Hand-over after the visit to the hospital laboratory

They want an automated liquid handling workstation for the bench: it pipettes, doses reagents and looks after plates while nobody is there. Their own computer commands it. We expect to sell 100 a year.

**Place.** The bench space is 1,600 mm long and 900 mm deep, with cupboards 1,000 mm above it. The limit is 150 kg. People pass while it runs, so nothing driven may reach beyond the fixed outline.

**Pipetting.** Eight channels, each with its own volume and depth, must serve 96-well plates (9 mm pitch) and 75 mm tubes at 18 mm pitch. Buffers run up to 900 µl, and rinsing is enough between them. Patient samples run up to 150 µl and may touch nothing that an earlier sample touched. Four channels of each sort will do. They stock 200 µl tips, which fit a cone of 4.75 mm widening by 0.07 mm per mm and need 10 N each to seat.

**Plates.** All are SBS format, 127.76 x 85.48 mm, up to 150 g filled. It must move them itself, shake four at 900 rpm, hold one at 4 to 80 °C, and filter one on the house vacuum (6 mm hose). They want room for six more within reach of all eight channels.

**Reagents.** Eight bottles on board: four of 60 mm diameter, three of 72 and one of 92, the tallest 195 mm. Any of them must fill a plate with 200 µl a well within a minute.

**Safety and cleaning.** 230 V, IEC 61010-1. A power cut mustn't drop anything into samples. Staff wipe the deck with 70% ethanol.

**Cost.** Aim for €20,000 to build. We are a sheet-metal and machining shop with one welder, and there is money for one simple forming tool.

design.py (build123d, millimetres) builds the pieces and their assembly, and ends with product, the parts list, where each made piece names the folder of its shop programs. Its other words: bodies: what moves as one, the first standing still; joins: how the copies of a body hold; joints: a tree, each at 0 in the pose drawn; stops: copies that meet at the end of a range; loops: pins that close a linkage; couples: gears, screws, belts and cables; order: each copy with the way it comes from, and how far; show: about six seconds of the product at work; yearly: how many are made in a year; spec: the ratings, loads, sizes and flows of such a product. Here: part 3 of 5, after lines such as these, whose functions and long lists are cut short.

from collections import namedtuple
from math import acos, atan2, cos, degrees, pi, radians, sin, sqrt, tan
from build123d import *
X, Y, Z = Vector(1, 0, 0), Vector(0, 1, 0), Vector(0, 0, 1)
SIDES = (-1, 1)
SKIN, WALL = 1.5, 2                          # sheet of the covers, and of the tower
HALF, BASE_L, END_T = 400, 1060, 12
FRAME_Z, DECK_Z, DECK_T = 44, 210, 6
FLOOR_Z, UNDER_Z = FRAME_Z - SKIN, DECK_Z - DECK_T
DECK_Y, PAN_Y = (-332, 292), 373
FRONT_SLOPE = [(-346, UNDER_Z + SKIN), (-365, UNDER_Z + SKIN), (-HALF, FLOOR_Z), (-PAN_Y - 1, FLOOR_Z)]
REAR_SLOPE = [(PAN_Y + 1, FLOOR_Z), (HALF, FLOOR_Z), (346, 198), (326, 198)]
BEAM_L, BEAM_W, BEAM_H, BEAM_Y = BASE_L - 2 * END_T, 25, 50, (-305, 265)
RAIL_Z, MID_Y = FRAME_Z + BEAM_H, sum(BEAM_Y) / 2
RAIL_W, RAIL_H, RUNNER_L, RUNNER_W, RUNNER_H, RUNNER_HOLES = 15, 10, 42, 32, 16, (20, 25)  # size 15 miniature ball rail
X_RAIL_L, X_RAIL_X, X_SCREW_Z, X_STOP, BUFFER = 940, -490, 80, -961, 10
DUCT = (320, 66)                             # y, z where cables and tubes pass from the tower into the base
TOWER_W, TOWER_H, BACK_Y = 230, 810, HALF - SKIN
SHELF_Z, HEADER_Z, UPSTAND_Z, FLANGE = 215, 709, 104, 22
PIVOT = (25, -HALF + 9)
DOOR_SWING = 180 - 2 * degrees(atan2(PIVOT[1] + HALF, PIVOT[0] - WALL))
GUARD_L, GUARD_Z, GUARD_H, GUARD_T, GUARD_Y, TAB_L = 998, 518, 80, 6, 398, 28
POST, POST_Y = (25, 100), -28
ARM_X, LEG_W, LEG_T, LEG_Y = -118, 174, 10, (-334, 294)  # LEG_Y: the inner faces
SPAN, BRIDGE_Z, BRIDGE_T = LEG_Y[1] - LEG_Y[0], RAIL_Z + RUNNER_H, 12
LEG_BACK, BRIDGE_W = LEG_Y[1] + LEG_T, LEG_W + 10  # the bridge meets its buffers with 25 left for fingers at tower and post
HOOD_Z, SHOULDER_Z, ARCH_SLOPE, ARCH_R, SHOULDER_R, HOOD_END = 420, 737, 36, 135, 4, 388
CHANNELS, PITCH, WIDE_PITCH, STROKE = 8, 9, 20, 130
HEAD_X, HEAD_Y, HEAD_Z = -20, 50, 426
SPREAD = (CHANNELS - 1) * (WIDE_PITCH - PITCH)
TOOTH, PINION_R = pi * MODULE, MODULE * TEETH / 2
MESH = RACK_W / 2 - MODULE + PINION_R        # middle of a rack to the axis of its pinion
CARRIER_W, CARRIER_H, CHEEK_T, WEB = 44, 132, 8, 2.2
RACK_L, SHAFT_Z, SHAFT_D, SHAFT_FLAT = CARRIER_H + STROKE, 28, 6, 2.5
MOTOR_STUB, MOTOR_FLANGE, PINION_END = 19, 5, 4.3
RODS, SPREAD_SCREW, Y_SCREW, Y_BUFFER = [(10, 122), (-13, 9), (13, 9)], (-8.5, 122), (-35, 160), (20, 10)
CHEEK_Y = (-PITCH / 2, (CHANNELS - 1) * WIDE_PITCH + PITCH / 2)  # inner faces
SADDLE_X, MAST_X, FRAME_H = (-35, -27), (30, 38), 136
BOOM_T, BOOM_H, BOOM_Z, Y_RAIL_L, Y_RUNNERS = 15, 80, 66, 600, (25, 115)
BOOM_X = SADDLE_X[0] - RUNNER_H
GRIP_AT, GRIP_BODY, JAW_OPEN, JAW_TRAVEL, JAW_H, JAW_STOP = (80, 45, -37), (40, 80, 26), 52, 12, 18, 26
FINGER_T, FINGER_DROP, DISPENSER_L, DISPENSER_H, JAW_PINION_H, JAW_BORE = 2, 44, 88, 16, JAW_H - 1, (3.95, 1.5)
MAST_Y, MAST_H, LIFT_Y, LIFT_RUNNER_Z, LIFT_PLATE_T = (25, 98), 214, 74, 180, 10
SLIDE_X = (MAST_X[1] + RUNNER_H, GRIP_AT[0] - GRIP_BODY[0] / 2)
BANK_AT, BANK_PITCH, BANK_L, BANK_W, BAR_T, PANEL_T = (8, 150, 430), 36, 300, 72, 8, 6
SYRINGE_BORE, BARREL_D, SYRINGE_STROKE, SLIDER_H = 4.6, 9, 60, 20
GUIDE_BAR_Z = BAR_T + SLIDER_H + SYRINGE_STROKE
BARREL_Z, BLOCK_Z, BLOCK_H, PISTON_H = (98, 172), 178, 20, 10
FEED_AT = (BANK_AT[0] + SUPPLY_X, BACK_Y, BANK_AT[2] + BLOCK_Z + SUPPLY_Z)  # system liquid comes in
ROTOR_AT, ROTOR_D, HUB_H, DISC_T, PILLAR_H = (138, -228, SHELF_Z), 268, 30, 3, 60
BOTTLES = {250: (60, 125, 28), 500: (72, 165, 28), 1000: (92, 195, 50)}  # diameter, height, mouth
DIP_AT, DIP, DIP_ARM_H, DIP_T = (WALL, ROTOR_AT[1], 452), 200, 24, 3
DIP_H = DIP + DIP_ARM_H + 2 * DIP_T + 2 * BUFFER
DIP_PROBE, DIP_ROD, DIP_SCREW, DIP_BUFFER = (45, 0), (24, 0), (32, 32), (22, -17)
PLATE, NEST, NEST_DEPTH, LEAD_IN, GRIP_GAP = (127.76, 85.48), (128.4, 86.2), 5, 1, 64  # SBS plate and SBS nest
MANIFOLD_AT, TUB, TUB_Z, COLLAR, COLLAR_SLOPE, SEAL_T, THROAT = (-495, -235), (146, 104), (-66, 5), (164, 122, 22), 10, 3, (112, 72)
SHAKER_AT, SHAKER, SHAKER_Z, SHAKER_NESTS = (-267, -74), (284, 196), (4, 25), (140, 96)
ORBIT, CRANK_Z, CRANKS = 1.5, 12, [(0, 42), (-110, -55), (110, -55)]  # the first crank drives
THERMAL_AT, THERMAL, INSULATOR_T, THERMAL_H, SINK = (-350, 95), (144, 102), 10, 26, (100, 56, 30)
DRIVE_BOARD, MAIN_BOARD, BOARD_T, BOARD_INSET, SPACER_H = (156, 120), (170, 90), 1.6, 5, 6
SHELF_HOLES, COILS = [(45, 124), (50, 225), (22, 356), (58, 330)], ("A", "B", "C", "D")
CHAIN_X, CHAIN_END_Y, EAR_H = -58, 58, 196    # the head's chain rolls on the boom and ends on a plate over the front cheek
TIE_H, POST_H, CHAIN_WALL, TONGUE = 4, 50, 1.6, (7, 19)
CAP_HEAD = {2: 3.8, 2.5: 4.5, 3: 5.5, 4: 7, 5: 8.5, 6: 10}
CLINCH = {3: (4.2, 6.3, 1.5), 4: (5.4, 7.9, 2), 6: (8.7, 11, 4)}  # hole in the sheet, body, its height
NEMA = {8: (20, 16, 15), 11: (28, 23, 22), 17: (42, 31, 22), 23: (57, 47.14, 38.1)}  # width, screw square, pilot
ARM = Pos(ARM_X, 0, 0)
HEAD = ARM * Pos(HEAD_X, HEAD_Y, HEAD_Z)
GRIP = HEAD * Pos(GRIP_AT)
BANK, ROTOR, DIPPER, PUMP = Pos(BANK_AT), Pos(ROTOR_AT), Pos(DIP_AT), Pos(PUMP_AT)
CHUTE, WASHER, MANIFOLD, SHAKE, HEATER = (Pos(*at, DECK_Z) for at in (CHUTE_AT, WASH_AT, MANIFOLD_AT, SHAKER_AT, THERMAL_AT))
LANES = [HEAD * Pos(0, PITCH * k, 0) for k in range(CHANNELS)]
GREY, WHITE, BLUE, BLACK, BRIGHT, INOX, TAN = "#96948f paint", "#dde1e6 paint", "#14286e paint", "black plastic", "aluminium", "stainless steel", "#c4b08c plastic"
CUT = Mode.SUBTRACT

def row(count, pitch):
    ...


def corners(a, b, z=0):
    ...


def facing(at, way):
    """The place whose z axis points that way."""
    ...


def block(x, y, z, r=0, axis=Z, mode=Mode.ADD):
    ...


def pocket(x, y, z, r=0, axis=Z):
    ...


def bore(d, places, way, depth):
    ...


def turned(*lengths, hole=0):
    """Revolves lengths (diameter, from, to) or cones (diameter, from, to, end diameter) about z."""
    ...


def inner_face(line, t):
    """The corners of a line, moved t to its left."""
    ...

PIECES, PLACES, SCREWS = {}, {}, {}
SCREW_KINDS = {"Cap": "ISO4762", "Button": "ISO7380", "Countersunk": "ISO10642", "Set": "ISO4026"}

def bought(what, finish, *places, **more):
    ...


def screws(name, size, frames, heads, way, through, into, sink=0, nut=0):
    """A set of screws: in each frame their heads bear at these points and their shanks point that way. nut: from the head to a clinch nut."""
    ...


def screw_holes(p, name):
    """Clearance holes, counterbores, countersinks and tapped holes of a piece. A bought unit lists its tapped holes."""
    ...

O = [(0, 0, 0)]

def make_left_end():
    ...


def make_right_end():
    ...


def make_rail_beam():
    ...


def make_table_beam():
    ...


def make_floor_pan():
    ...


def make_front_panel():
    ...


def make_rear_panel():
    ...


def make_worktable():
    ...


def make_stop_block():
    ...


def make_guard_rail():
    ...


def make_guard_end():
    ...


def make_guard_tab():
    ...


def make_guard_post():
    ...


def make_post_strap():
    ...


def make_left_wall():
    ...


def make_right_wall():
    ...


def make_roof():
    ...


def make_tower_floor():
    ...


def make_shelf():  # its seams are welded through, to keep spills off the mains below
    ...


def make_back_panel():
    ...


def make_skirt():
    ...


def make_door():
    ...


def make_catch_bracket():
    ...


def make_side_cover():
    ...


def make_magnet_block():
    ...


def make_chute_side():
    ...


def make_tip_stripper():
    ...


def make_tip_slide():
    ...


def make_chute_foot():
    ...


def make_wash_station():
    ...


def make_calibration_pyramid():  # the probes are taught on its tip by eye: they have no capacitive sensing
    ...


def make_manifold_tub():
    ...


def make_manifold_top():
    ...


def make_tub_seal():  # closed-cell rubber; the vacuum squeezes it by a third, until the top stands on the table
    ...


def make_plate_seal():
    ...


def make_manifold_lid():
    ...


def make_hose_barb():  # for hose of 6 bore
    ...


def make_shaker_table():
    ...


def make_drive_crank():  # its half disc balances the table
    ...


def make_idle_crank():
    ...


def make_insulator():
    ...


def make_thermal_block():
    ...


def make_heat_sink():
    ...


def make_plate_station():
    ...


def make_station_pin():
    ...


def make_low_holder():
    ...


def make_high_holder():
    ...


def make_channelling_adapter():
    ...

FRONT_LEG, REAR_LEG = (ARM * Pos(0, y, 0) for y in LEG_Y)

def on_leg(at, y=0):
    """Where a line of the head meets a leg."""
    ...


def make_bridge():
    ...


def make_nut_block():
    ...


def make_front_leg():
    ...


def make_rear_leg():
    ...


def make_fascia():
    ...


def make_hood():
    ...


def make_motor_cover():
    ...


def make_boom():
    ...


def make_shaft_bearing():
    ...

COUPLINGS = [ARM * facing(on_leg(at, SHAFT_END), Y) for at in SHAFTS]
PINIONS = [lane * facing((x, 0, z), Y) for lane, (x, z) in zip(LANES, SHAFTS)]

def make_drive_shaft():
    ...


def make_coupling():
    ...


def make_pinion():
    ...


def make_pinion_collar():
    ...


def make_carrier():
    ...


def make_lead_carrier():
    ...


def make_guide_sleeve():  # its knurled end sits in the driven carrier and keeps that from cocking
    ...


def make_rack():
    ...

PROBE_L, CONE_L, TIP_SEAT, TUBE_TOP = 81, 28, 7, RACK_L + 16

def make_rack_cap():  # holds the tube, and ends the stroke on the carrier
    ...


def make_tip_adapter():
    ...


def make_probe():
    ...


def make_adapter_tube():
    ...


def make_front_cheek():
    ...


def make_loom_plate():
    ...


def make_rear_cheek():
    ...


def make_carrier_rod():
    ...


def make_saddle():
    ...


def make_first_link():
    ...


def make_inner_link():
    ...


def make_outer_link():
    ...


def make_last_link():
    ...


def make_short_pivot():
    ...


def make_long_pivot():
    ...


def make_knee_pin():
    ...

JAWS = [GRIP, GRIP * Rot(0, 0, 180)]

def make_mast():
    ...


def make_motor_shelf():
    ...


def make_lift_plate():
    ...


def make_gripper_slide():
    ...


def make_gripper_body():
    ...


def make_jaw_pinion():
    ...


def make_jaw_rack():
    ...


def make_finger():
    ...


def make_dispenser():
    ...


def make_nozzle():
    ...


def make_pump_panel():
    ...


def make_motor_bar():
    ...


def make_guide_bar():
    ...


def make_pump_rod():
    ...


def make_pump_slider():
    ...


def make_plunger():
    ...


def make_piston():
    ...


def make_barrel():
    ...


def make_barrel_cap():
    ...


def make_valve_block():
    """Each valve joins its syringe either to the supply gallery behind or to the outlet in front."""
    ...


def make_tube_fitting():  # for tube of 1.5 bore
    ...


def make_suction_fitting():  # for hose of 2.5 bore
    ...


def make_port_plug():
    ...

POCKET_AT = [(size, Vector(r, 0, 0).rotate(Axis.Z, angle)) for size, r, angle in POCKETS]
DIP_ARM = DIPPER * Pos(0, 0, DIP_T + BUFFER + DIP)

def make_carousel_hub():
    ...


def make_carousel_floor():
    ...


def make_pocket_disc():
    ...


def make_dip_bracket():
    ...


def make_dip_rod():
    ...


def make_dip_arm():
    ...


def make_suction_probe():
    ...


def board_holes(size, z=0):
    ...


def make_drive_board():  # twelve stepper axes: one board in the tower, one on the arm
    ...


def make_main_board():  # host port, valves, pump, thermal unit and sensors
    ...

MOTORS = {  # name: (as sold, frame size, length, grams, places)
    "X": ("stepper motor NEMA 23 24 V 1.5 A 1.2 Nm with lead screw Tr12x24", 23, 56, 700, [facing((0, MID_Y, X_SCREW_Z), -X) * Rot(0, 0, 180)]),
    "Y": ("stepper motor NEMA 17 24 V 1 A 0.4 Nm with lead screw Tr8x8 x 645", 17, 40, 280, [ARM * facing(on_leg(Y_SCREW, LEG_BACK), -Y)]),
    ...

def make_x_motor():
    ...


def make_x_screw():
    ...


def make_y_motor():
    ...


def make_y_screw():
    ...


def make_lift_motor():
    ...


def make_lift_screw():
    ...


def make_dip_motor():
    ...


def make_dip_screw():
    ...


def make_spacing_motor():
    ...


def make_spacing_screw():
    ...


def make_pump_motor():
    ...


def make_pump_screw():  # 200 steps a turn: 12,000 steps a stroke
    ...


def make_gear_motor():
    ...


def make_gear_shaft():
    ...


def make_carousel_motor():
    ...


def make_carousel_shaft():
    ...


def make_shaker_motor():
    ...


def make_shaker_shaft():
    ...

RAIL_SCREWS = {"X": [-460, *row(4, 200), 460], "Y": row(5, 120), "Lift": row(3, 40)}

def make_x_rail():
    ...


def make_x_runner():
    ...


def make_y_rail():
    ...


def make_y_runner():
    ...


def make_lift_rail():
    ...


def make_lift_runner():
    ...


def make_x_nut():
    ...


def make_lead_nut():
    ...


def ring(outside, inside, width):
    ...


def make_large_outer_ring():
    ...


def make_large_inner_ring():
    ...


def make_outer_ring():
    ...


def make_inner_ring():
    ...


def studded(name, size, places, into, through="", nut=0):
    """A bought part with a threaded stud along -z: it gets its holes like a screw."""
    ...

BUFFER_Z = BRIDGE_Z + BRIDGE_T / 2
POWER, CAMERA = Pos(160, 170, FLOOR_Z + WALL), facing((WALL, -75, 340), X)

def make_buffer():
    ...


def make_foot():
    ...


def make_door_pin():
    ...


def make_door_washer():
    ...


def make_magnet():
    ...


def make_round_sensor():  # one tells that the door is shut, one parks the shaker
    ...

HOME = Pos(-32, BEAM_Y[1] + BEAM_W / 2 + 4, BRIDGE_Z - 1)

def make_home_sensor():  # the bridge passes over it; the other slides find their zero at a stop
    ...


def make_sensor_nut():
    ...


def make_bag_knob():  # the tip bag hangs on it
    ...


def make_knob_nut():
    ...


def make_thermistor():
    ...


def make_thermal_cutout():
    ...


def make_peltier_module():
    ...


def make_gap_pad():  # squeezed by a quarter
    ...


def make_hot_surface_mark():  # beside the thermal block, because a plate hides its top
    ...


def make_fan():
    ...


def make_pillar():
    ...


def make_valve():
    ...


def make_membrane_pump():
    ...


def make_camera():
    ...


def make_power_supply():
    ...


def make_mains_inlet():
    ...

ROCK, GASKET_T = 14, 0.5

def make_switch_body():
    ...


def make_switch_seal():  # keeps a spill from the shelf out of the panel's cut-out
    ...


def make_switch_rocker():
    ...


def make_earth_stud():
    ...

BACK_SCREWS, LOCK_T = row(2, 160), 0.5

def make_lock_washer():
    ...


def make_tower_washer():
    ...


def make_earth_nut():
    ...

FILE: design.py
TOWER_POSTS, ARM_POSTS, MAIN_POSTS = ([at * Pos(hole) for hole in board_holes(size)] for name, size in (("Drive board", DRIVE_BOARD), ("Main board", MAIN_BOARD)) for at in PLACES[name])


@bought("STANDOFF M3x8", "zinc steel", *[at * Pos(0, 0, -SPACER_H - WALL) for at in TOWER_POSTS + MAIN_POSTS])
def make_standoff():
    return ring(CLINCH[3][0], 3, SPACER_H + WALL)


@bought("nylon spacer 6 x 6 for M3", "white plastic", *[at * Pos(0, 0, -SPACER_H) for at in ARM_POSTS], material="PA6")
def make_board_spacer():
    return ring(6, 3.2, SPACER_H)


@bought("self-adhesive nylon board support 6", "white plastic", PLACES["Main board"][0] * Pos(8, -27, -SPACER_H), material="PA6")
def make_board_support():  # takes the push of the plugs
    with BuildPart() as p:
        turned((12, 0, 1.2), (6, 1.2, SPACER_H))
    return p.part


@bought("rubber grommet for a hole of 30", "black rubber", *[Pos(*at, SHELF_Z) for at in SHELF_HOLES], material="rubber EPDM")
def make_grommet():
    with BuildPart() as p:
        turned((33, -WALL - 2, -WALL), (30, -WALL, 0), (35, 0, 3), hole=24)
    return p.part


@bought("rubber grommet for a hole of 10", "black rubber", facing(FEED_AT, Y), material="rubber EPDM")
def make_hose_grommet():
    with BuildPart() as p:
        turned((12, -2, 0), (10, 0, SKIN), (14, SKIN, SKIN + 2), hole=3)
    return p.part


def stuck(on, face, along, frame=Pos(), **spots):
    return {name: (frame * Plane(at, x_dir=along, z_dir=face).location, on) for name, at in spots.items()}


INSIDE_Z, LOOM_X = FLOOR_Z + WALL, 75
TIES = (  # name: (place, the piece that carries it); the wires run along its x
    stuck("Tower floor", Z, Y, mains1=(85, 290, INSIDE_Z), mains2=(85, 40, INSIDE_Z), mains3=(90, -120, INSIDE_Z), mains4=(100, -280, INSIDE_Z))
    | stuck("Shelf", -Z, Y, motors=(45, 80, SHELF_Z - WALL), rotor=(120, -120, SHELF_Z - WALL), under1=(20, 300, SHELF_Z - WALL), under2=(16, 100, SHELF_Z - WALL))
    | stuck("Shelf", Z, X, shelf=(80, -65, SHELF_Z)) | stuck("Shelf", Z, Y, suction3=(22, -295, SHELF_Z), suction4=(25, -140, SHELF_Z))
    | stuck("Left wall", X, Z, rear1=(WALL, 356, 630), rear2=(WALL, 356, 470), rear3=(WALL, 356, 310), front3=(WALL, -40, 690), front4=(WALL, -40, 545),
            front5=(WALL, -40, 400), front6=(WALL, -40, 300), suction1=(WALL, -350, 480), suction2=(WALL, -350, 280))
    | stuck("Left wall", X, Y, front1=(WALL, 170, 760), front2=(WALL, 20, 760))
    | stuck("Roof", -Z, Y, roof1=(150, -100, TOWER_H - WALL), roof2=(205, -280, TOWER_H - WALL)) | stuck("Right wall", -X, Z, jamb1=(TOWER_W - WALL, -345, 720), jamb=(TOWER_W - WALL, -345, 580))
    | stuck("Worktable", -Z, X, shaker1=(-70, 25, UNDER_Z), shaker2=(-185, -10, UNDER_Z), thermal1=(-70, 52, UNDER_Z), thermal2=(-275, 52, UNDER_Z), vacuum=(-820, MANIFOLD_AT[1], UNDER_Z))
    | stuck("Floor pan", Z, X, floor=(-130, DUCT[0], FRAME_Z), x_fixed=(-475, LEG_BACK + 10, FRAME_Z))
    | stuck("Rear leg", Y, X, ARM, x_moving=(15, LEG_BACK, 160)) | stuck("Rear leg", Y, Z, ARM, leg=(LOOM_X, LEG_BACK, 225), y_wires=(45, LEG_BACK, 500))
    | stuck("Boom", Z, Y, ARM, **{name: on_leg((CHAIN_X, BOOM_Z + BOOM_H / 2), y) for name, y in (("boom", 270), ("boom2", 120), ("y_fixed", -32))})
    | stuck("Loom plate", Z, Y, HEAD, y_moving=(CHAIN_X, CHAIN_END_Y, EAR_H + 3), plate=(Y_SCREW[0], 116, EAR_H + 3))
    | stuck("Rear cheek", Z, X, HEAD, cheek=(24, CHEEK_Y[1] + CHEEK_T / 2, FRAME_H)) | stuck("Mast", X, Z, HEAD, mast1=(MAST_X[1], 136, 60), mast2=(MAST_X[1], 80, 25)))
POSTS = (
    stuck("Left wall", X, -Z, tubes1=(WALL, 330, 470), tubes2=(WALL, 330, 290)) | stuck("Left wall", X, Z, dip_loop=(WALL, -316, 600))
    | stuck("Rear leg", Y, Z, ARM, leg1=(LOOM_X, LEG_BACK, 420)) | stuck("Rear leg", Y, -X, ARM, leg2=(10, LEG_BACK, 545))
    | stuck("Gripper slide", Y, Z, HEAD, slide=(sum(SLIDE_X) / 2, GRIP_AT[1] + 17.5, 25)))


def tie_bridge(z):
    block(7, 5, (z, z + TIE_H))
    pocket(4, 5, (z + 1.2, z + 2.8))


UNTAPPED = ("Tower floor", "Shelf", "Left wall", "Right wall", "Roof", "Worktable")
MOUNTS = {kind: {name: tie for name, tie in table.items() if (tie[1] in UNTAPPED) == untapped}
          for kind, table, untapped in (("Tie mount", TIES, True), ("Tie saddle", TIES, False), ("Wall post", POSTS, True), ("Loom post", POSTS, False))}


def screw_mount(what, kind, stud):
    return bought(what, "white plastic", *[at for at, _ in MOUNTS[kind].values()], material="PA6",
                  **[studded("tie " + name, stud, [at], into, nut=SKIN * (into == "Floor pan")) for name, (at, into) in MOUNTS[kind].items()][0])


@screw_mount("cable tie mount 12 with stud M3", "Tie saddle", "Stud M3x3")
def make_tie_saddle():
    with BuildPart() as p:
        turned((3, -3, 0), (12, 0, 1.2))
        tie_bridge(0)
    return p.part


@bought("self-adhesive cable tie mount 12.5", "white plastic", *[at for at, _ in MOUNTS["Tie mount"].values()], material="PA6")
def make_tie_mount():
    with BuildPart() as p:
        block(12.5, 12.5, (0, 1.2), 1)
        tie_bridge(0)
    return p.part


@screw_mount("stand-off cable tie mount 50 with stud M4", "Loom post", "Stud M4x6")
def make_loom_post():
    with BuildPart() as p:
        turned((4, -6, 0), (10, 0, POST_H + 1.2))
        tie_bridge(POST_H)
    return p.part


@bought("stand-off cable tie mount 50, tapped M4", "white plastic", *[at for at, _ in MOUNTS["Wall post"].values()], material="PA6")
def make_wall_post():
    with BuildPart() as p:
        turned((10, 0, POST_H + 1.2))
        tie_bridge(POST_H)
        screw_holes(p, "Wall post")
    return p.part


X_CHAIN, Y_CHAIN = (TIES[name][0] * Rot(0, 0, 180) for name in ("x_fixed", "y_fixed"))
CHAIN_STRAIGHT = {"x": 421, "y": 262}  # half the travel, and both end brackets


def energy_chain(axis, frame, width, height):
    moving = (frame.inverse() * TIES[axis + "_moving"][0] * Pos(0, 0, height / 2)).position
    bend, r = (CHAIN_STRAIGHT[axis] + moving.X) / 2, moving.Z / 2
    with BuildPart() as p:
        with BuildLine(Plane.XZ.shift_origin((0, 0, height / 2))) as path:
            Line((TONGUE[1], 0), (bend, 0))
            ThreePointArc((bend, 0), (bend + r - height / 4, r - height / 4), (bend, moving.Z - height / 2))
            Line((bend, moving.Z - height / 2), (moving.X + TONGUE[1], moving.Z - height / 2))
        with BuildSketch(Plane((TONGUE[1], 0, height / 2), x_dir=Y, z_dir=X)):
            Rectangle(width, height)
            Rectangle(width - 2 * CHAIN_WALL, height - 2 * CHAIN_WALL, mode=CUT)
        sweep(path=path.line)
        for tie in ("_fixed", "_moving"):
            with Locations(frame.inverse() * TIES[axis + tie][0] * Pos(-TONGUE[0], 0, 0)):
                Box(TONGUE[1], 12, CHAIN_WALL, align=(Align.MAX, Align.CENTER, Align.MIN))
        screw_holes(p, axis.upper() + " energy chain")
    return p.part


@bought("energy chain 20 x 20, radius 53, with end brackets", BLACK, X_CHAIN, material="PA6", flexible=True)
def make_x_energy_chain():
    return energy_chain("x", X_CHAIN, 20, 20)


@bought("energy chain 15 x 18, radius 46, with end brackets", BLACK, Y_CHAIN, material="PA6", flexible=True)
def make_y_energy_chain():
    return energy_chain("y", Y_CHAIN, 15, 18)


# Labware

PLATES = [HEATER * Pos(0, 0, THERMAL_H - NEST_DEPTH), SHAKE * Pos(ORBIT + SHAKER_NESTS[0] / 2, SHAKER_NESTS[1] / 2, SHAKER_Z[1] - NEST_DEPTH)]


@bought("96-well microplate", "white plastic", *PLATES, material="PP", grams=45, prop=True)
def make_microplate():  # SBS plate, wells 96
    with BuildPart() as p:
        block(*PLATE, (0, 2.41), 3.2)
        block(123.5, 81.5, (2.41, 14.35), 2)
        bore(6.8, [(x, y, 14.35) for x in row(12, PITCH) for y in row(8, PITCH)], -Z, 11)
    return p.part


@bought("conductive pipette tip 200", BLACK, *[lane * Pos(0, 0, TIP_SEAT - CONE_L) for lane in LANES[4:]], material="PP")
def make_tip():  # tip 200
    with BuildPart() as p:
        with BuildSketch(Plane.XZ):
            Polygon((2.6, 0), (2.25, -10), (1.8, -38), (0.25, -58), (0.55, -58), (2.3, -38), (2.8, -9), (3.5, -9), (3.5, 0), align=None)
        revolve(axis=Axis.Z)
    return p.part


def bottles(size):
    return bought(f"reagent bottle {size} ml", "#eeeeea plastic", *[ROTOR * Pos(at + Z * (HUB_H + DISC_T)) for s, at in POCKET_AT if s == size], material="HDPE", prop=True)


def bottle(size):
    d, h, mouth = BOTTLES[size]
    with BuildPart() as p:
        with BuildSketch(Plane.XZ):
            outside = [(0, 0), (d / 2, 0), (d / 2, h - 32), (mouth / 2 + 1.2, h - 16), (mouth / 2 + 1.2, h)]
            Polygon(*outside, *inner_face(outside, 1.2)[::-1], align=None)
        revolve(axis=Axis.Z)
    return p.part


@bottles(250)
def make_small_bottle():
    return bottle(250)


@bottles(500)
def make_medium_bottle():
    return bottle(500)


@bottles(1000)
def make_large_bottle():
    return bottle(1000)


# ---------------------------------------------------------------- screwed joints; those on the arm and the shaker, and all set screws, get thread locker

def motor_screws(name, size, grip, through, places=None, sink=0, key=None):
    square = corners(*[NEMA[MOTORS[name][1]][1]] * 2, grip)
    screws(key or name + " motor", size, places or MOTORS[name][4], square if MOTORS[name][1] > 11 else square[::3], -Z, through, name + " motor", sink)


BEAM_ENDS = [(y, z + dz) for y in BEAM_Y for z in (FRAME_Z, UNDER_Z - BEAM_H) for dz in (13, 37)]
for end, x, way in (("Left end", 6.5 - BASE_L, X), ("Right end", -6.5, -X)):
    for beam, low in (("Rail beam", True), ("Table beam", False)):
        screws(f"{end} {beam}", "Cap screw M6x16", Pos(), [(x, y, z) for y, z in BEAM_ENDS if (z < RAIL_Z) == low], way, end, beam, 6.5)
for end, x in (("Left end", END_T / 2 - BASE_L), ("Right end", -END_T / 2)):
    for panel, s, (y, z) in (("Front panel", -1, FRONT_SLOPE[0]), ("Rear panel", 1, REAR_SLOPE[-1])):
        screws(f"{panel} {end}", "Button screw M4x10", [facing((x, s * (PAN_Y + 9), FLOOR_Z), -Z), Pos(x, y + s * 8, z)], O, -Z, panel, end)
screws("Floor pan", "Button screw M4x10", "Rail beam", [(x, 0, -SKIN) for x in row(2, 320)], Z, "Floor pan", "Rail beam")
screws("Worktable", "Countersunk screw M5x16", "Table beam", [(x, 0, BEAM_H + DECK_T - 0.1) for x in row(4, 325)], -Z, "Worktable", "Table beam")
screws("Stop block", "Cap screw M4x40", "Stop block", [(x, 0, 30) for x in (-26, -17)], -Z, "Stop block", "Rail beam")
for axis, into in (("X", "Rail beam"), ("Y", "Boom"), ("Lift", "Mast")):
    screws(axis + " rail", "Cap screw M3x12", axis + " rail", [(x, 0, 5.5) for x in RAIL_SCREWS[axis]], -Z, axis + " rail", into, 4.5)
for axis, size, grip, through in (("X", "M3x16", BRIDGE_T, "Bridge"), ("Y", "M3x12", 8, "Saddle"), ("Lift", "M3x10", 6, "Gripper slide")):
    screws(axis + " runner", "Cap screw " + size, axis + " runner", corners(*RUNNER_HOLES, RUNNER_H + grip), -Z, through, axis + " runner")
screws("X motor", "Cap screw M5x16", "X motor", corners(*[NEMA[23][1]] * 2, -MOTOR_FLANGE), Z, "X motor", "Right end")
screws("X nut", "Cap screw M4x16", "X nut", [(x, 0, 5) for x in row(2, 27)], -Z, "X nut", "Nut block")
screws("Nut block", "Cap screw M5x20", "Bridge", [(-10, y, BRIDGE_T) for y in row(2, 34)], -Z, "Bridge", "Nut block")

screws("Guard tab", "Button screw M4x10", "Guard tab", [(-GUARD_T, 0, z) for z in (15, GUARD_H - 15)], X, "Guard tab", "Left wall", nut=GUARD_T + WALL)
screws("Guard post", "Cap screw M6x16", "Guard post", [(POST[0] / 2, y, -DECK_T) for y in row(2, 70)], Z, "Worktable", "Guard post")

for into, z in (("Guard post", -30), ("Guard end", 30)):
    screws("strap " + into, "Button screw M4x8", "Post strap", [(-3, y, z) for y in row(2, 50)], X, "Post strap", into)
screws("Tower", "Cap screw M6x20", "Tower washer", [(0, 0, 0.7)], -Z, "Right end", "Left wall", nut=0.7 + END_T + WALL)
for into, y, z in (("Tower floor", SKIN + LOCK_T, UPSTAND_Z - 8), ("Shelf", SKIN, SHELF_Z - 14), ("Roof", SKIN, TOWER_H - 14)):
    screws("back " + into, "Button screw M4x8", "Back panel", [(x, y, z) for x in BACK_SCREWS], -Y, "Back panel", into, nut=y + WALL)
screws("cover pegs", "Cap screw M3x8", "Magnet block", [(0, 10.5, 10)], X, "", "Magnet block")  # their heads carry the side cover
screws("Mains inlet", "Button screw M3x8", "Mains inlet", [(x, 0, 3) for x in row(2, 40)], -Z, "Mains inlet", "Tower floor", nut=3 + WALL)
screws("Power supply", "Button screw M4x6", POWER, corners(50, 150, -WALL), Z, "Tower floor", "Power supply")
screws("Membrane pump", "Button screw M4x8", PUMP, [(x, 0, 3) for x in row(2, 46)], -Z, "Membrane pump", "Shelf", nut=3 + WALL)
screws("Camera", "Button screw M3x8", CAMERA, [(0, y, -WALL) for y in row(2, 28)], Z, "Left wall", "Camera")
screws("Wall post", "Button screw M4x10", "Wall post", [(0, 0, -WALL)], Z, "Left wall", "Wall post")
screws("Home sensor", "Cap screw M3x14", HOME, [(0, 4, z) for z in (-20, -40)], -Y, "Home sensor", "Rail beam")
for name, posts, size, into in (("tower board", TOWER_POSTS, "M3x8", ""), ("arm board", ARM_POSTS, "M3x12", "Rear leg"), ("Main board", MAIN_POSTS, "M3x8", "")):
    screws(name, "Cap screw " + size, posts, [(0, 0, BOARD_T)], -Z, "", into)

for tie, grip in (("x_fixed", CHAIN_WALL + SKIN), ("x_moving", 0), ("y_fixed", 0), ("y_moving", 0)):
    screws(tie, "Button screw M3x6", TIES[tie][0], [(-sum(TONGUE) / 2, 0, CHAIN_WALL)], -Z, tie[0].upper() + " energy chain", TIES[tie][1], nut=grip)

screws("Chute foot", "Button screw M4x10", "Chute foot", [(x, 13, -DECK_T) for x in row(2, 24)], Z, "Worktable", "Chute foot")
screws("Wash station", "Cap screw M4x16", WASHER, [(0, y, -DECK_T) for y in row(2, 60)], Z, "Worktable", "Wash station")
screws("Calibration pyramid", "Cap screw M4x16", "Calibration pyramid", [(x, 4, -DECK_T) for x in row(2, 18)], Z, "Worktable", "Calibration pyramid")
screws("Manifold tub", "Cap screw M4x14", MANIFOLD, corners(TUB[0] + 13, 60, -DECK_T - 8), Z, "Manifold tub", "Worktable")
motor_screws("Shaker", "Button screw M3x10", DECK_T, "Worktable")
screws("Drive crank", "Set screw M3x4", "Drive crank", [(6, 0, 6)], -X, "", "Drive crank", 3)
screws("Thermal block", "Cap screw M3x30", HEATER, corners(84, 50, THERMAL_H - NEST_DEPTH - 3.5), -Z, "Thermal block, Insulator, Worktable", "Heat sink", 3.5)
screws("Fan", "Cap screw M3x20", "Fan", corners(50, 50, -15)[::3], Z, "Fan", "Heat sink")

for leg, y, way in (("Front leg", LEG_Y[0] - 4.5, Y), ("Rear leg", LEG_Y[1] + 4.5, -Y)):
    screws(leg, "Cap screw M5x16", ARM, [(x, y, BUFFER_Z) for x in row(3, 70)], way, leg, "Bridge", 5.5)
    screws("boom " + leg, "Cap screw M5x16", ARM, [on_leg((BOOM_X - BOOM_T / 2, BOOM_Z + z), y) for z in row(2, 56)], way, leg, "Boom", 5.5)
for into, y in (("Front leg", LEG_Y[0] - LEG_T / 2), ("Rear leg", LEG_Y[1] + LEG_T / 2), ("Motor cover", HOOD_END - 30)):
    screws("hood " + into, "Button screw M3x6", [ARM * facing((s * (LEG_W / 2 + SKIN), y, z), X * s) for s in SIDES for z in (HOOD_Z + 15, SHOULDER_Z - 40)], O, -Z, "Hood", into,
           nut=2 * SKIN * (into == "Motor cover"))
screws("Fascia", "Cap screw M3x16", FRONT_LEG, [(x, 0, z) for x in row(2, 140) for z in (250, 680)], -Y, "Front leg", "Fascia")
screws("Shaft bearing", "Button screw M3x12", "Shaft bearing", [(x, 6, 62) for x in row(2, 41)], -Y, "Shaft bearing", "Front leg")
motor_screws("Y", "Cap screw M3x14", LEG_T, "Rear leg")
motor_screws("Gear", "Cap screw M2x12", LEG_T, "Rear leg", MOTORS["Gear"][4][:CHANNELS])
screws("Coupling", "Set screw M3x4", COUPLINGS, [(SHAFT_FLAT + 4, 0, -4), (5.5, 0, 4)], -X, "", "Coupling", 1)

for name, y, way in (("Front cheek", -CHEEK_T, Y), ("Rear cheek", CHEEK_T, -Y)):
    for into, x in (("Saddle", sum(SADDLE_X) / 2), ("Mast", sum(MAST_X) / 2)):
        screws(f"{name} {into}", "Cap screw M3x16", name, [(x, y, BOOM_Z + z) for z in row(2, 76)], way, name, into)
screws("Loom plate", "Cap screw M3x10", "Front cheek", [(Y_SCREW[0] + x, -CHEEK_T / 2, EAR_H + 3) for x in row(2, 16)], -Z, "Loom plate", "Front cheek")
screws("first carrier", "Cap screw M3x14", "Front cheek", [(x, -CHEEK_T, 112) for x in row(2, 34)], Y, "Front cheek", "Carrier")
for at, into in zip(PLACES["Lead nut"], ("Front cheek", "Lift plate", "Dip arm")):
    screws("nut " + into, "Cap screw M3x10", at, [(x, 0, 3.5) for x in row(2, 16)], -Z, "Lead nut", into)
motor_screws("Spacing", "Cap screw M2x8", 5.5, "Rear cheek", sink=2.5)
motor_screws("Lift", "Cap screw M3x8", 4.5, "Motor shelf", sink=3.5)
motor_screws("Gear", "Cap screw M2x8", 5.5, "Gripper body", MOTORS["Gear"][4][CHANNELS:], 2.5, "grip motor")
screws("Motor shelf", "Cap screw M4x16", HEAD, [(sum(MAST_X) / 2, y, MAST_H + 8) for y in (MAST_Y[0] + 10, MAST_Y[1] - 10)], -Z, "Motor shelf", "Mast")
screws("Lift plate", "Cap screw M3x14", "Gripper slide", [(sum(SLIDE_X) / 2, y, MAST_H - 3.5) for y in row(2, 16)], -Z, "Lift plate", "Gripper slide", 3.5)
screws("lift stop", "Cap screw M6x8", HEAD, [(MAST_X[1], GRIP_AT[1] + 13, LIFT_RUNNER_Z - STROKE - RUNNER_L / 2 - 5)], -X, "", "Mast")
screws("Gripper body", "Cap screw M3x12", GRIP, [(SLIDE_X[0] - GRIP_AT[0], y, 22) for y in row(2, 26)], X, "Gripper slide", "Gripper body")
screws("jaw stop", "Cap screw M3x8", JAWS, [(GRIP_BODY[0] / 2, JAW_STOP, JAW_H / 2)], -X, "", "Gripper body")
screws("Finger", "Button screw M3x8", "Finger", [(MESH, FINGER_T, JAW_H / 2 + z) for z in row(2, 10)], -Y, "Finger", "Jaw rack")
screws("Dispenser", "Cap screw M2.5x20", GRIP, corners(34.4, 70, -DISPENSER_H), Z, "Dispenser", "Gripper body")

for into, z in (("Motor bar", BAR_T / 2), ("Guide bar", GUIDE_BAR_Z + BAR_T / 2), ("Valve block", BLOCK_Z + BLOCK_H / 2)):
    screws(into, "Countersunk screw M4x16", BANK, [(0.1 - PANEL_T, y, z) for y in row(3, 3 * BANK_PITCH)], X, "Pump panel", into)
screws("Pump panel", "Button screw M4x8", BANK, [(-PANEL_T - WALL, y, z) for y in row(2, BANK_L + 14) for z in (30, 150)], X, "Left wall", "Pump panel")
motor_screws("Pump", "Cap screw M2.5x12", BAR_T, "Motor bar")
screws("Valve", "Cap screw M3x12", "Valve", [(0, y, 6) for y in row(2, 23)], -Z, "Valve", "Valve block")
motor_screws("Carousel", "Button screw M3x6", WALL, "Shelf")
screws("Carousel hub", "Set screw M4x8", ROTOR, [(11, 0, 11)], -X, "", "Carousel hub", 2)
screws("Pocket disc", "Cap screw M4x14", "Pillar", [(0, 0, PILLAR_H + 2 * DISC_T)], -Z, "Pocket disc", "")
screws("Dip bracket", "Button screw M4x8", DIPPER, [(-WALL, 12, z) for z in (40, 190)], X, "Left wall", "Dip bracket", nut=WALL + DIP_T)
screws("Dip rod", "Button screw M4x10", [DIPPER * facing((*DIP_ROD, 0), -Z), DIPPER * Pos(*DIP_ROD, DIP_H)], O, -Z, "Dip bracket", "Dip rod")
motor_screws("Dip", "Button screw M3x6", DIP_T, "Dip bracket")
screws("Suction probe", "Set screw M3x6", DIP_ARM, [(DIP_PROBE[0] + 7.5, 0, DIP_ARM_H / 2)], -X, "", "Dip arm", 1)

NUTS = {name: [(at * facing((0, 0, -s.nut), -Z), s.into) for s in SCREWS.values() if s.nut and s.d == d for at in s.places]
        for name, d in (("Small clinch nut", 3), ("Clinch nut", 4), ("Large clinch nut", 6))}


def clinch_nut(d):
    hole, body, height = CLINCH[d]
    with BuildPart() as p:
        turned((hole, -0.9, 0), (body, 0, height), hole=d)
    return p.part


@bought("CLINCH M3", "zinc steel", *[at for at, _ in NUTS["Small clinch nut"]])
def make_small_clinch_nut():
    return clinch_nut(3)


@bought("CLINCH M4", "zinc steel", *[at for at, _ in NUTS["Clinch nut"]])
def make_clinch_nut():
    return clinch_nut(4)


@bought("CLINCH M6", "zinc steel", *[at for at, _ in NUTS["Large clinch nut"]])
def make_large_clinch_nut():
    return clinch_nut(6)


def hex_socket(across, top):
    with BuildSketch(Plane.XY.offset(top)) as sketch:
        RegularPolygon(across / 2, 6, major_radius=False)
    extrude(sketch.sketch, -across / 2, mode=CUT)


def make_screw(size):
    kind, (d, length) = size.split()[0], map(float, size.split(" M")[1].split("x"))
    with BuildPart() as p:
        if kind == "Cap":
            turned((d, -length, 0), (CAP_HEAD[d], 0, d))
            hex_socket(d - 0.5 if d < 4 else d - 1, d)
        elif kind == "Button":
            turned((d, -length, 0), (1.9 * d, 0, 0.1 * d), (1.9 * d, 0.1 * d, 0.55 * d, 0.9 * d))
            hex_socket(d / 2 + 0.5, 0.55 * d)
        elif kind == "Countersunk":
            turned((d, -length, -0.62 * d), (d, -0.62 * d, 0, 2.24 * d))
            hex_socket(d / 2 + 0.5, 0)
        else:
            turned((d, -length, 0))
            hex_socket(d / 2, 0)
    return p.part


def placed(make):
    piece = make()
    return [at * piece for at in make.places]


def screwed(size):
    screw = make_screw(size)
    return [at * screw for s in SCREWS.values() if s.size == size for at in s.places]


if __name__ == "__main__":
    assembly = Compound(children=[
        *placed(make_left_end),  # Left end
        *placed(make_right_end),  # Right end
        *placed(make_rail_beam),  # Rail beam
        *placed(make_table_beam),  # Table beam
        *placed(make_floor_pan),  # Floor pan
        *placed(make_front_panel),  # Front panel
        *placed(make_rear_panel),  # Rear panel
        *placed(make_worktable),  # Worktable
        *placed(make_stop_block),  # Stop block
        *placed(make_guard_rail),  # Guard rail
        *placed(make_guard_end),  # Guard end
        *placed(make_guard_tab),  # Guard tab
        *placed(make_guard_post),  # Guard post
        *placed(make_post_strap),  # Post strap
        *placed(make_left_wall),  # Left wall
        *placed(make_right_wall),  # Right wall
        *placed(make_roof),  # Roof
        *placed(make_tower_floor),  # Tower floor
        *placed(make_shelf),  # Shelf
        *placed(make_back_panel),  # Back panel
        *placed(make_skirt),  # Skirt
        *placed(make_door),  # Door
        *placed(make_catch_bracket),  # Catch bracket
        *placed(make_side_cover),  # Side cover
        *placed(make_magnet_block),  # Magnet block
        *placed(make_chute_side),  # Chute side
        *placed(make_tip_stripper),  # Tip stripper
        *placed(make_tip_slide),  # Tip slide
        *placed(make_chute_foot),  # Chute foot
        *placed(make_wash_station),  # Wash station
        *placed(make_calibration_pyramid),  # Calibration pyramid
        *placed(make_manifold_tub),  # Manifold tub
        *placed(make_manifold_top),  # Manifold top
        *placed(make_tub_seal),  # Tub seal
        *placed(make_plate_seal),  # Plate seal
        *placed(make_manifold_lid),  # Manifold lid
        *placed(make_hose_barb),  # Hose barb
        *placed(make_shaker_table),  # Shaker table
        *placed(make_drive_crank),  # Drive crank
        *placed(make_idle_crank),  # Idle crank
        *placed(make_insulator),  # Insulator
        *placed(make_thermal_block),  # Thermal block
        *placed(make_heat_sink),  # Heat sink
        *placed(make_plate_station),  # Plate station
        *placed(make_station_pin),  # Station pin
        *placed(make_low_holder),  # Low holder
        *placed(make_high_holder),  # High holder
        *placed(make_channelling_adapter),  # Channelling adapter
        *placed(make_bridge),  # Bridge
        *placed(make_nut_block),  # Nut block
        *placed(make_front_leg),  # Front leg
        *placed(make_rear_leg),  # Rear leg
        *placed(make_fascia),  # Fascia
        *placed(make_hood),  # Hood
        *placed(make_motor_cover),  # Motor cover
        *placed(make_boom),  # Boom
        *placed(make_shaft_bearing),  # Shaft bearing
        *placed(make_drive_shaft),  # Drive shaft
        *placed(make_coupling),  # Coupling
        *placed(make_pinion),  # Pinion
        *placed(make_pinion_collar),  # Pinion collar
        *placed(make_carrier),  # Carrier
        *placed(make_lead_carrier),  # Lead carrier
        *placed(make_guide_sleeve),  # Guide sleeve
        *placed(make_rack),  # Rack
        *placed(make_rack_cap),  # Rack cap
        *placed(make_tip_adapter),  # Tip adapter
        *placed(make_probe),  # Probe
        *placed(make_adapter_tube),  # Adapter tube
        *placed(make_front_cheek),  # Front cheek
        *placed(make_loom_plate),  # Loom plate
        *placed(make_rear_cheek),  # Rear cheek
        *placed(make_carrier_rod),  # Carrier rod
        *placed(make_saddle),  # Saddle
        *placed(make_first_link),  # First link
        *placed(make_inner_link),  # Inner link
        *placed(make_outer_link),  # Outer link
        *placed(make_last_link),  # Last link
        *placed(make_short_pivot),  # Short pivot
        *placed(make_long_pivot),  # Long pivot
        *placed(make_knee_pin),  # Knee pin
        *placed(make_mast),  # Mast
        *placed(make_motor_shelf),  # Motor shelf
        *placed(make_lift_plate),  # Lift plate
        *placed(make_gripper_slide),  # Gripper slide
        *placed(make_gripper_body),  # Gripper body
        *placed(make_jaw_pinion),  # Jaw pinion
        *placed(make_jaw_rack),  # Jaw rack
        *placed(make_finger),  # Finger
        *placed(make_dispenser),  # Dispenser
        *placed(make_nozzle),  # Nozzle
        *placed(make_pump_panel),  # Pump panel
        *placed(make_motor_bar),  # Motor bar
        *placed(make_guide_bar),  # Guide bar
        *placed(make_pump_rod),  # Pump rod
        *placed(make_pump_slider),  # Pump slider
        *placed(make_plunger),  # Plunger
        *placed(make_piston),  # Piston
        *placed(make_barrel),  # Barrel
        *placed(make_barrel_cap),  # Barrel cap
        *placed(make_valve_block),  # Valve block
        *placed(make_tube_fitting),  # Tube fitting
        *placed(make_suction_fitting),  # Suction fitting
        *placed(make_port_plug),  # Port plug
        *placed(make_carousel_hub),  # Carousel hub
        *placed(make_carousel_floor),  # Carousel floor
        *placed(make_pocket_disc),  # Pocket disc
        *placed(make_dip_bracket),  # Dip bracket
        *placed(make_dip_rod),  # Dip rod
        *placed(make_dip_arm),  # Dip arm
        *placed(make_suction_probe),  # Suction probe
        *placed(make_drive_board),  # Drive board
        *placed(make_main_board),  # Main board
        *placed(make_x_motor),  # X motor
        *placed(make_x_screw),  # X screw
        *placed(make_y_motor),  # Y motor
        *placed(make_y_screw),  # Y screw
        *placed(make_lift_motor),  # Lift motor
        *placed(make_lift_screw),  # Lift screw
        *placed(make_dip_motor),  # Dip motor
        *placed(make_dip_screw),  # Dip screw
        *placed(make_spacing_motor),  # Spacing motor
        *placed(make_spacing_screw),  # Spacing screw
        *placed(make_pump_motor),  # Pump motor
        *placed(make_pump_screw),  # Pump screw
        *placed(make_gear_motor),  # Gear motor
        *placed(make_gear_shaft),  # Gear shaft
        *placed(make_carousel_motor),  # Carousel motor
        *placed(make_carousel_shaft),  # Carousel shaft
        *placed(make_shaker_motor),  # Shaker motor
        *placed(make_shaker_shaft),  # Shaker shaft
        *placed(make_x_rail),  # X rail
        *placed(make_x_runner),  # X runner
        *placed(make_y_rail),  # Y rail
        *placed(make_y_runner),  # Y runner
        *placed(make_lift_rail),  # Lift rail
        *placed(make_lift_runner),  # Lift runner
        *placed(make_x_nut),  # X nut
        *placed(make_lead_nut),  # Lead nut
        *placed(make_large_outer_ring),  # Large outer ring
        *placed(make_large_inner_ring),  # Large inner ring
        *placed(make_outer_ring),  # Outer ring
        *placed(make_inner_ring),  # Inner ring
        *placed(make_buffer),  # Buffer
        *placed(make_foot),  # Foot
        *placed(make_door_pin),  # Door pin
        *placed(make_door_washer),  # Door washer
        *placed(make_magnet),  # Magnet
        *placed(make_round_sensor),  # Round sensor
        *placed(make_home_sensor),  # Home sensor
        *placed(make_sensor_nut),  # Sensor nut
        *placed(make_bag_knob),  # Bag knob
        *placed(make_knob_nut),  # Knob nut
        *placed(make_thermistor),  # Thermistor
        *placed(make_thermal_cutout),  # Thermal cutout
        *placed(make_peltier_module),  # Peltier module
        *placed(make_gap_pad),  # Gap pad
        *placed(make_hot_surface_mark),  # Hot surface mark
        *placed(make_fan),  # Fan
        *placed(make_pillar),  # Pillar
        *placed(make_valve),  # Valve
        *placed(make_membrane_pump),  # Membrane pump
        *placed(make_camera),  # Camera
        *placed(make_power_supply),  # Power supply
        *placed(make_mains_inlet),  # Mains inlet
        *placed(make_switch_body),  # Switch body
        *placed(make_switch_seal),  # Switch seal
        *placed(make_switch_rocker),  # Switch rocker
        *placed(make_earth_stud),  # Earth stud
        *placed(make_lock_washer),  # Lock washer
        *placed(make_tower_washer),  # Tower washer
        *placed(make_earth_nut),  # Earth nut
        *placed(make_standoff),  # Standoff
        *placed(make_board_spacer),  # Board spacer
        *placed(make_board_support),  # Board support
        *placed(make_grommet),  # Grommet
        *placed(make_hose_grommet),  # Hose grommet
        *placed(make_tie_saddle),  # Tie saddle
        *placed(make_tie_mount),  # Tie mount
        *placed(make_loom_post),  # Loom post
        *placed(make_wall_post),  # Wall post
        *placed(make_x_energy_chain),  # X energy chain
        *placed(make_y_energy_chain),  # Y energy chain
        *placed(make_microplate),  # Microplate
        *placed(make_tip),  # Tip
        *placed(make_small_bottle),  # Small bottle
        *placed(make_medium_bottle),  # Medium bottle
        *placed(make_large_bottle),  # Large bottle
        *placed(make_small_clinch_nut),  # Small clinch nut
        *placed(make_clinch_nut),  # Clinch nut
        *placed(make_large_clinch_nut),  # Large clinch nut
        *screwed("Button screw M3x6"),  # Button screw M3x6
        *screwed("Button screw M3x8"),  # Button screw M3x8
        *screwed("Button screw M3x10"),  # Button screw M3x10
        *screwed("Button screw M3x12"),  # Button screw M3x12
        *screwed("Button screw M4x6"),  # Button screw M4x6
        *screwed("Button screw M4x8"),  # Button screw M4x8
        *screwed("Button screw M4x10"),  # Button screw M4x10
        *screwed("Cap screw M2x8"),  # Cap screw M2x8
        *screwed("Cap screw M2x12"),  # Cap screw M2x12
        *screwed("Cap screw M2.5x12"),  # Cap screw M2.5x12
        *screwed("Cap screw M2.5x20"),  # Cap screw M2.5x20
        *screwed("Cap screw M3x8"),  # Cap screw M3x8
        *screwed("Cap screw M3x10"),  # Cap screw M3x10
        *screwed("Cap screw M3x12"),  # Cap screw M3x12
        *screwed("Cap screw M3x14"),  # Cap screw M3x14
        *screwed("Cap screw M3x16"),  # Cap screw M3x16
        *screwed("Cap screw M3x20"),  # Cap screw M3x20
        *screwed("Cap screw M3x30"),  # Cap screw M3x30
        *screwed("Cap screw M4x14"),  # Cap screw M4x14
        *screwed("Cap screw M4x16"),  # Cap screw M4x16
        *screwed("Cap screw M4x40"),  # Cap screw M4x40
        *screwed("Cap screw M5x16"),  # Cap screw M5x16
        *screwed("Cap screw M5x20"),  # Cap screw M5x20
        *screwed("Cap screw M6x8"),  # Cap screw M6x8
        *screwed("Cap screw M6x16"),  # Cap screw M6x16
        *screwed("Cap screw M6x20"),  # Cap screw M6x20
        *screwed("Countersunk screw M4x16"),  # Countersunk screw M4x16
        *screwed("Countersunk screw M5x16"),  # Countersunk screw M5x16
        *screwed("Set screw M3x4"),  # Set screw M3x4
        *screwed("Set screw M3x6"),  # Set screw M3x6
        *screwed("Set screw M4x8"),  # Set screw M4x8
    ])


# ---------------------------------------------------------------- what moves, what is joined, and the order of assembly

PIECES |= {s.size: {"bought": f"{SCREW_KINDS[s.size.split()[0]]} {s.size.split()[-1]}", "finish": INOX} for s in SCREWS.values() if s.size.split()[0] in SCREW_KINDS}
EIGHT = range(1, CHANNELS + 1)
BODIES, JOINTS, STOPS, COUPLES, LOOPS = {"frame": ["Left end-1"]}, [], [], [], []


def copies(names):
    """The copies in a list like "Rack-2, Nozzle, #Valve": one copy, all of a piece, a set of screws; #Valve:2/8 is the second eighth of a set."""
    found = []
    for name in names.split(", "):
        if name[0] == "#":
            key, _, share = name[1:].partition(":")
            (k, parts), size = map(int, (share or "1/1").split("/")), SCREWS[key].size
            first = sum(len(SCREWS[other].places) for other in list(SCREWS)[:list(SCREWS).index(key)] if SCREWS[other].size == size)
            each = len(SCREWS[key].places) // parts
            found += [f"{size}-{first + (k - 1) * each + i + 1}" for i in range(each)]
        else:
            found += [f"{name}-{i + 1}" for i in range(len(PLACES[name]))] if name in PLACES else [name]
    return found


def ties_on(*hosts):
    """The tie mounts and posts that these pieces carry."""
    return ", ".join(f"{kind}-{k}" for kind, table in MOUNTS.items() for k, (_, on) in enumerate(table.values(), 1) if on in hosts)


def nuts_in(*hosts):
    """The clinch nuts of these pieces."""
    return ", ".join(f"{kind}-{k}" for kind, table in NUTS.items() for k, (_, on) in enumerate(table, 1) if on in hosts)


def place(copy):
    name, _, number = copy.rpartition("-")
    return Plane(PLACES[name][int(number) - 1])


def joint(name, kind, on, members, at, axis, span=None, **more):
    BODIES[name] = copies(members)
    JOINTS.append({"name": name, "type": kind, "on": on, "moves": name, "at": list(at), "axis": list(axis), **({"range": list(span)} if span else {}), **more})


def spin(name, on, members, span=None, **more):
    """A hinge about the axis of its first copy."""
    first = place(copies(members)[0])
    joint(name, "hinge", on, members, first.origin, first.z_dir, span, **more)


def stops(name, span, *pairs):
    STOPS.extend({"joint": name, "at": at, "between": copies(pair)} for at, pair in zip(span, pairs))


def screw_axis(name, on, members, screw, span, lead, starts, ends_at, **more):
    """A slide that a right-hand lead screw drives toward its motor; the first member is the nut."""
    spin(name + " motor", on, screw, [v * 360 / lead for v in span], **more)
    nut, spindle_ = copies(members)[0], copies(screw)[0]
    joint(name, "slide", on, members, place(nut).origin, -place(spindle_).z_dir, span)
    COUPLES.append({"follows": name, "drive": name + " motor", "ratio": lead / 360, "starts": starts, "between": [nut, spindle_]})
    stops(name, span, *ends_at)


# A motor under holds_by has no brake: its holding current keeps the place, and its detent torque when the power is off
X_SPAN = (X_STOP + BUFFER + BRIDGE_W / 2 - ARM_X, -END_T - BUFFER - BRIDGE_W / 2 - ARM_X)
Y_SPAN = (LEG_Y[0] + BUFFER + CHEEK_T - CHEEK_Y[0] - HEAD_Y, LEG_Y[1] - BUFFER - CHEEK_T - CHEEK_Y[1] - HEAD_Y)
PER_DEGREE = radians(PINION_R)

# Each energy chain is fast to two bodies, and is listed with that of its fixed end
screw_axis("arm", "frame", "X nut, Nut block, Bridge, X runner, Front leg, Rear leg, Fascia, Hood, Motor cover, Boom, Y rail, Shaft bearing, Y motor, Outer ring-1, "
           "Buffer-5, Buffer-6, Drive board-2, #X runner, #X nut, #Nut block, #Y rail, #Front leg, #Rear leg, #boom Front leg, #boom Rear leg, #hood Front leg, "
           "#hood Rear leg, #hood Motor cover, #Fascia, #Shaft bearing, #Y motor, #Gear motor, #arm board, #x_moving, Y energy chain, #y_fixed, "
           + ", ".join([f"Gear motor-{k}" for k in EIGHT] + ["Board spacer", nuts_in("Motor cover"), ties_on("Rear leg", "Boom")]),
           "X screw, Large inner ring", X_SPAN, 24, 8, ("Bridge, Buffer-1", "Bridge, Buffer-3"))
screw_axis("head", "arm", "Lead nut-1, Front cheek, Rear cheek, Saddle, Mast, Y runner, Carrier rod, Carrier-1, Short pivot-1, Spacing motor, Lift rail, Motor shelf, Lift motor, "
           "#Y runner, #Lift rail, #Front cheek Saddle, #Front cheek Mast, #Rear cheek Saddle, #Rear cheek Mast, #nut Front cheek, #Spacing motor, #Lift motor, "
           "#Motor shelf, #lift stop, #first carrier, Loom plate, #Loom plate, #y_moving, " + ties_on("Loom plate", "Rear cheek", "Mast"),
           "Y screw, Inner ring-1", Y_SPAN, 8, 4, ("Front cheek, Buffer-5", "Rear cheek, Buffer-6"))
screw_axis("spacing", "head", "Lead carrier, Guide sleeve, Long pivot-4", "Spacing screw", (0, SPREAD), 0.8, 1, ("Lead carrier, Carrier-7", "Lead carrier, Rear cheek"))
screw_axis("gripper", "head", "Lead nut-2, Lift plate, Gripper slide, Lift runner, Gripper body, Gear motor-9, Dispenser, Nozzle, Tube fitting-10, Port plug-2, "
           "#Lift runner, #nut Lift plate, #Lift plate, #grip motor, #Gripper body, #jaw stop, #Dispenser, " + ties_on("Gripper slide"),
           "Lift screw", (-STROKE, 0), 8, 4, ("Lift runner, #lift stop", "Lift plate, Motor shelf"), holds_by=copies("Lift motor, Lift screw"))
screw_axis("dip", "frame", "Lead nut-3, Dip arm, Suction probe, #nut Dip arm, #Suction probe", "Dip screw", (-DIP, 0), 8, 4,
           ("Dip arm, Buffer-7", "Dip arm, Buffer-8"), holds_by=copies("Dip motor, Dip screw"))

CARRIERS = ["head", *[f"carrier {k}" for k in EIGHT[1:-1]], "spacing"]
CARRIER_COPIES = copies("Carrier, Lead carrier")
LINKS = copies("First link, Outer link-1, Inner link-1, Outer link-2, Inner link-2, Outer link-3, Inner link-3, Last link")
PIVOTS = [f"{'Short' if k % 2 else 'Long'} pivot-{(k + 1) // 2}" for k in EIGHT]
TUBES, NOSES = copies("Probe, Adapter tube"), copies("Rack cap")[CHANNELS:] + copies("Tip adapter")
for k, on, guide_ in zip(EIGHT, CARRIERS, CARRIER_COPIES):
    side = (-1) ** (k - 1)
    if 1 < k < CHANNELS:
        joint(on, "slide", "head", f"{guide_}, {PIVOTS[k - 1]}", (LANES[k - 1] * Pos(RODS[0][0], 0, RODS[0][1])).position, Y)
    spin(f"link {k}", on, ", ".join([LINKS[k - 1]] + [f"Knee pin-{i}" for i in (k - 1, k) if k % 2 and i]))
    if k > 1:
        LOOPS.append({"between": [f"link {k - 1}", f"link {k}"], "at": list(place(f"Knee pin-{k - 1}").origin), "axis": list(X)})
    joint(f"z{k} motor", "hinge", "arm", f"Drive shaft-{k}, Coupling-{k}, Gear shaft-{k}, #Coupling:{k}/8", COUPLINGS[k - 1].position, Y * side,
          (-STROKE / PER_DEGREE, 0), holds_by=[f"Gear motor-{k}", f"Gear shaft-{k}"])
    joint(f"pinion {k}", "slide", f"z{k} motor", f"Pinion-{k}, Pinion collar-{k}", PINIONS[k - 1].position, Y)
    LOOPS.append({"between": [f"pinion {k}", on], "at": list(PINIONS[k - 1].position), "axis": list(Y)})
    joint(f"z{k}", "slide", on, f"Rack-{k}, Rack cap-{k}, {TUBES[k - 1]}, {NOSES[k - 1]}" + (f", Tip-{k - 4}" if k > 4 else ""), LANES[k - 1].position, Z, (-STROKE, 0))
    COUPLES.append({"follows": f"z{k}", "drive": f"z{k} motor", "ratio": PER_DEGREE, "between": [f"Rack-{k}", f"Pinion-{k}"]})
    stops(f"z{k}", (-STROKE, 0), f"Rack cap-{k}, {guide_}", f"{NOSES[k - 1]}, {guide_}")
    screw_axis(f"syringe {k}", "frame", f"Pump slider-{k}, Plunger-{k}, Piston-{k}", f"Pump screw-{k}", (0, SYRINGE_STROKE), 1, 1,
               (f"Pump slider-{k}, Guide bar", f"Pump slider-{k}, Motor bar"))

spin("grip motor", "gripper", "Gear shaft-9, Jaw pinion", (0, JAW_TRAVEL / PER_DEGREE), holds_by=["Gear motor-9", "Gear shaft-9"])
for k, way in ((1, -Y), (2, Y)):
    joint(f"jaw {k}", "slide", "gripper", f"Jaw rack-{k}, Finger-{k}, #Finger:{k}/2", place(f"Jaw rack-{k}").origin, way, (0, JAW_TRAVEL))
    COUPLES.append({"follows": f"jaw {k}", "drive": "grip motor", "ratio": PER_DEGREE, "between": [f"Jaw rack-{k}", "Jaw pinion-1"]})
    stops(f"jaw {k}", (0, JAW_TRAVEL), f"Jaw rack-{k}, #jaw stop:{k}/2", f"Finger-{k}, Gripper body")
spin("shaker", "frame", "Shaker shaft, Drive crank, Inner ring-4, #Drive crank")
spin("shaker table", "shaker", "Outer ring-4, Outer ring-5, Outer ring-6, Shaker table, Microplate-2")
for k in (1, 2):
    spin(f"idle crank {k}", "frame", f"Idle crank-{k}, Inner ring-{k + 1}, Inner ring-{k + 4}")
    LOOPS.append({"between": ["shaker table", f"idle crank {k}"], "at": list(place(f"Inner ring-{k + 4}").origin), "axis": list(Z)})
spin("carousel", "frame", "Carousel shaft, Carousel hub, Carousel floor, Pocket disc, Pillar, #Carousel hub, #Pocket disc, Small bottle, Large bottle, Medium bottle",
     holds_by=copies("Carousel motor, Carousel shaft"))
joint("door", "hinge", "frame", "Door", (*PIVOT, SHELF_Z), -Z, (0, DOOR_SWING), holds_by="hand")
stops("door", (0, DOOR_SWING), "Door, Magnet-1", "Door, Left wall")
joint("switch", "hinge", "frame", "Switch rocker", place("Switch rocker-1").origin, Z, (0, ROCK), holds_by=copies("Switch body, Switch rocker"))
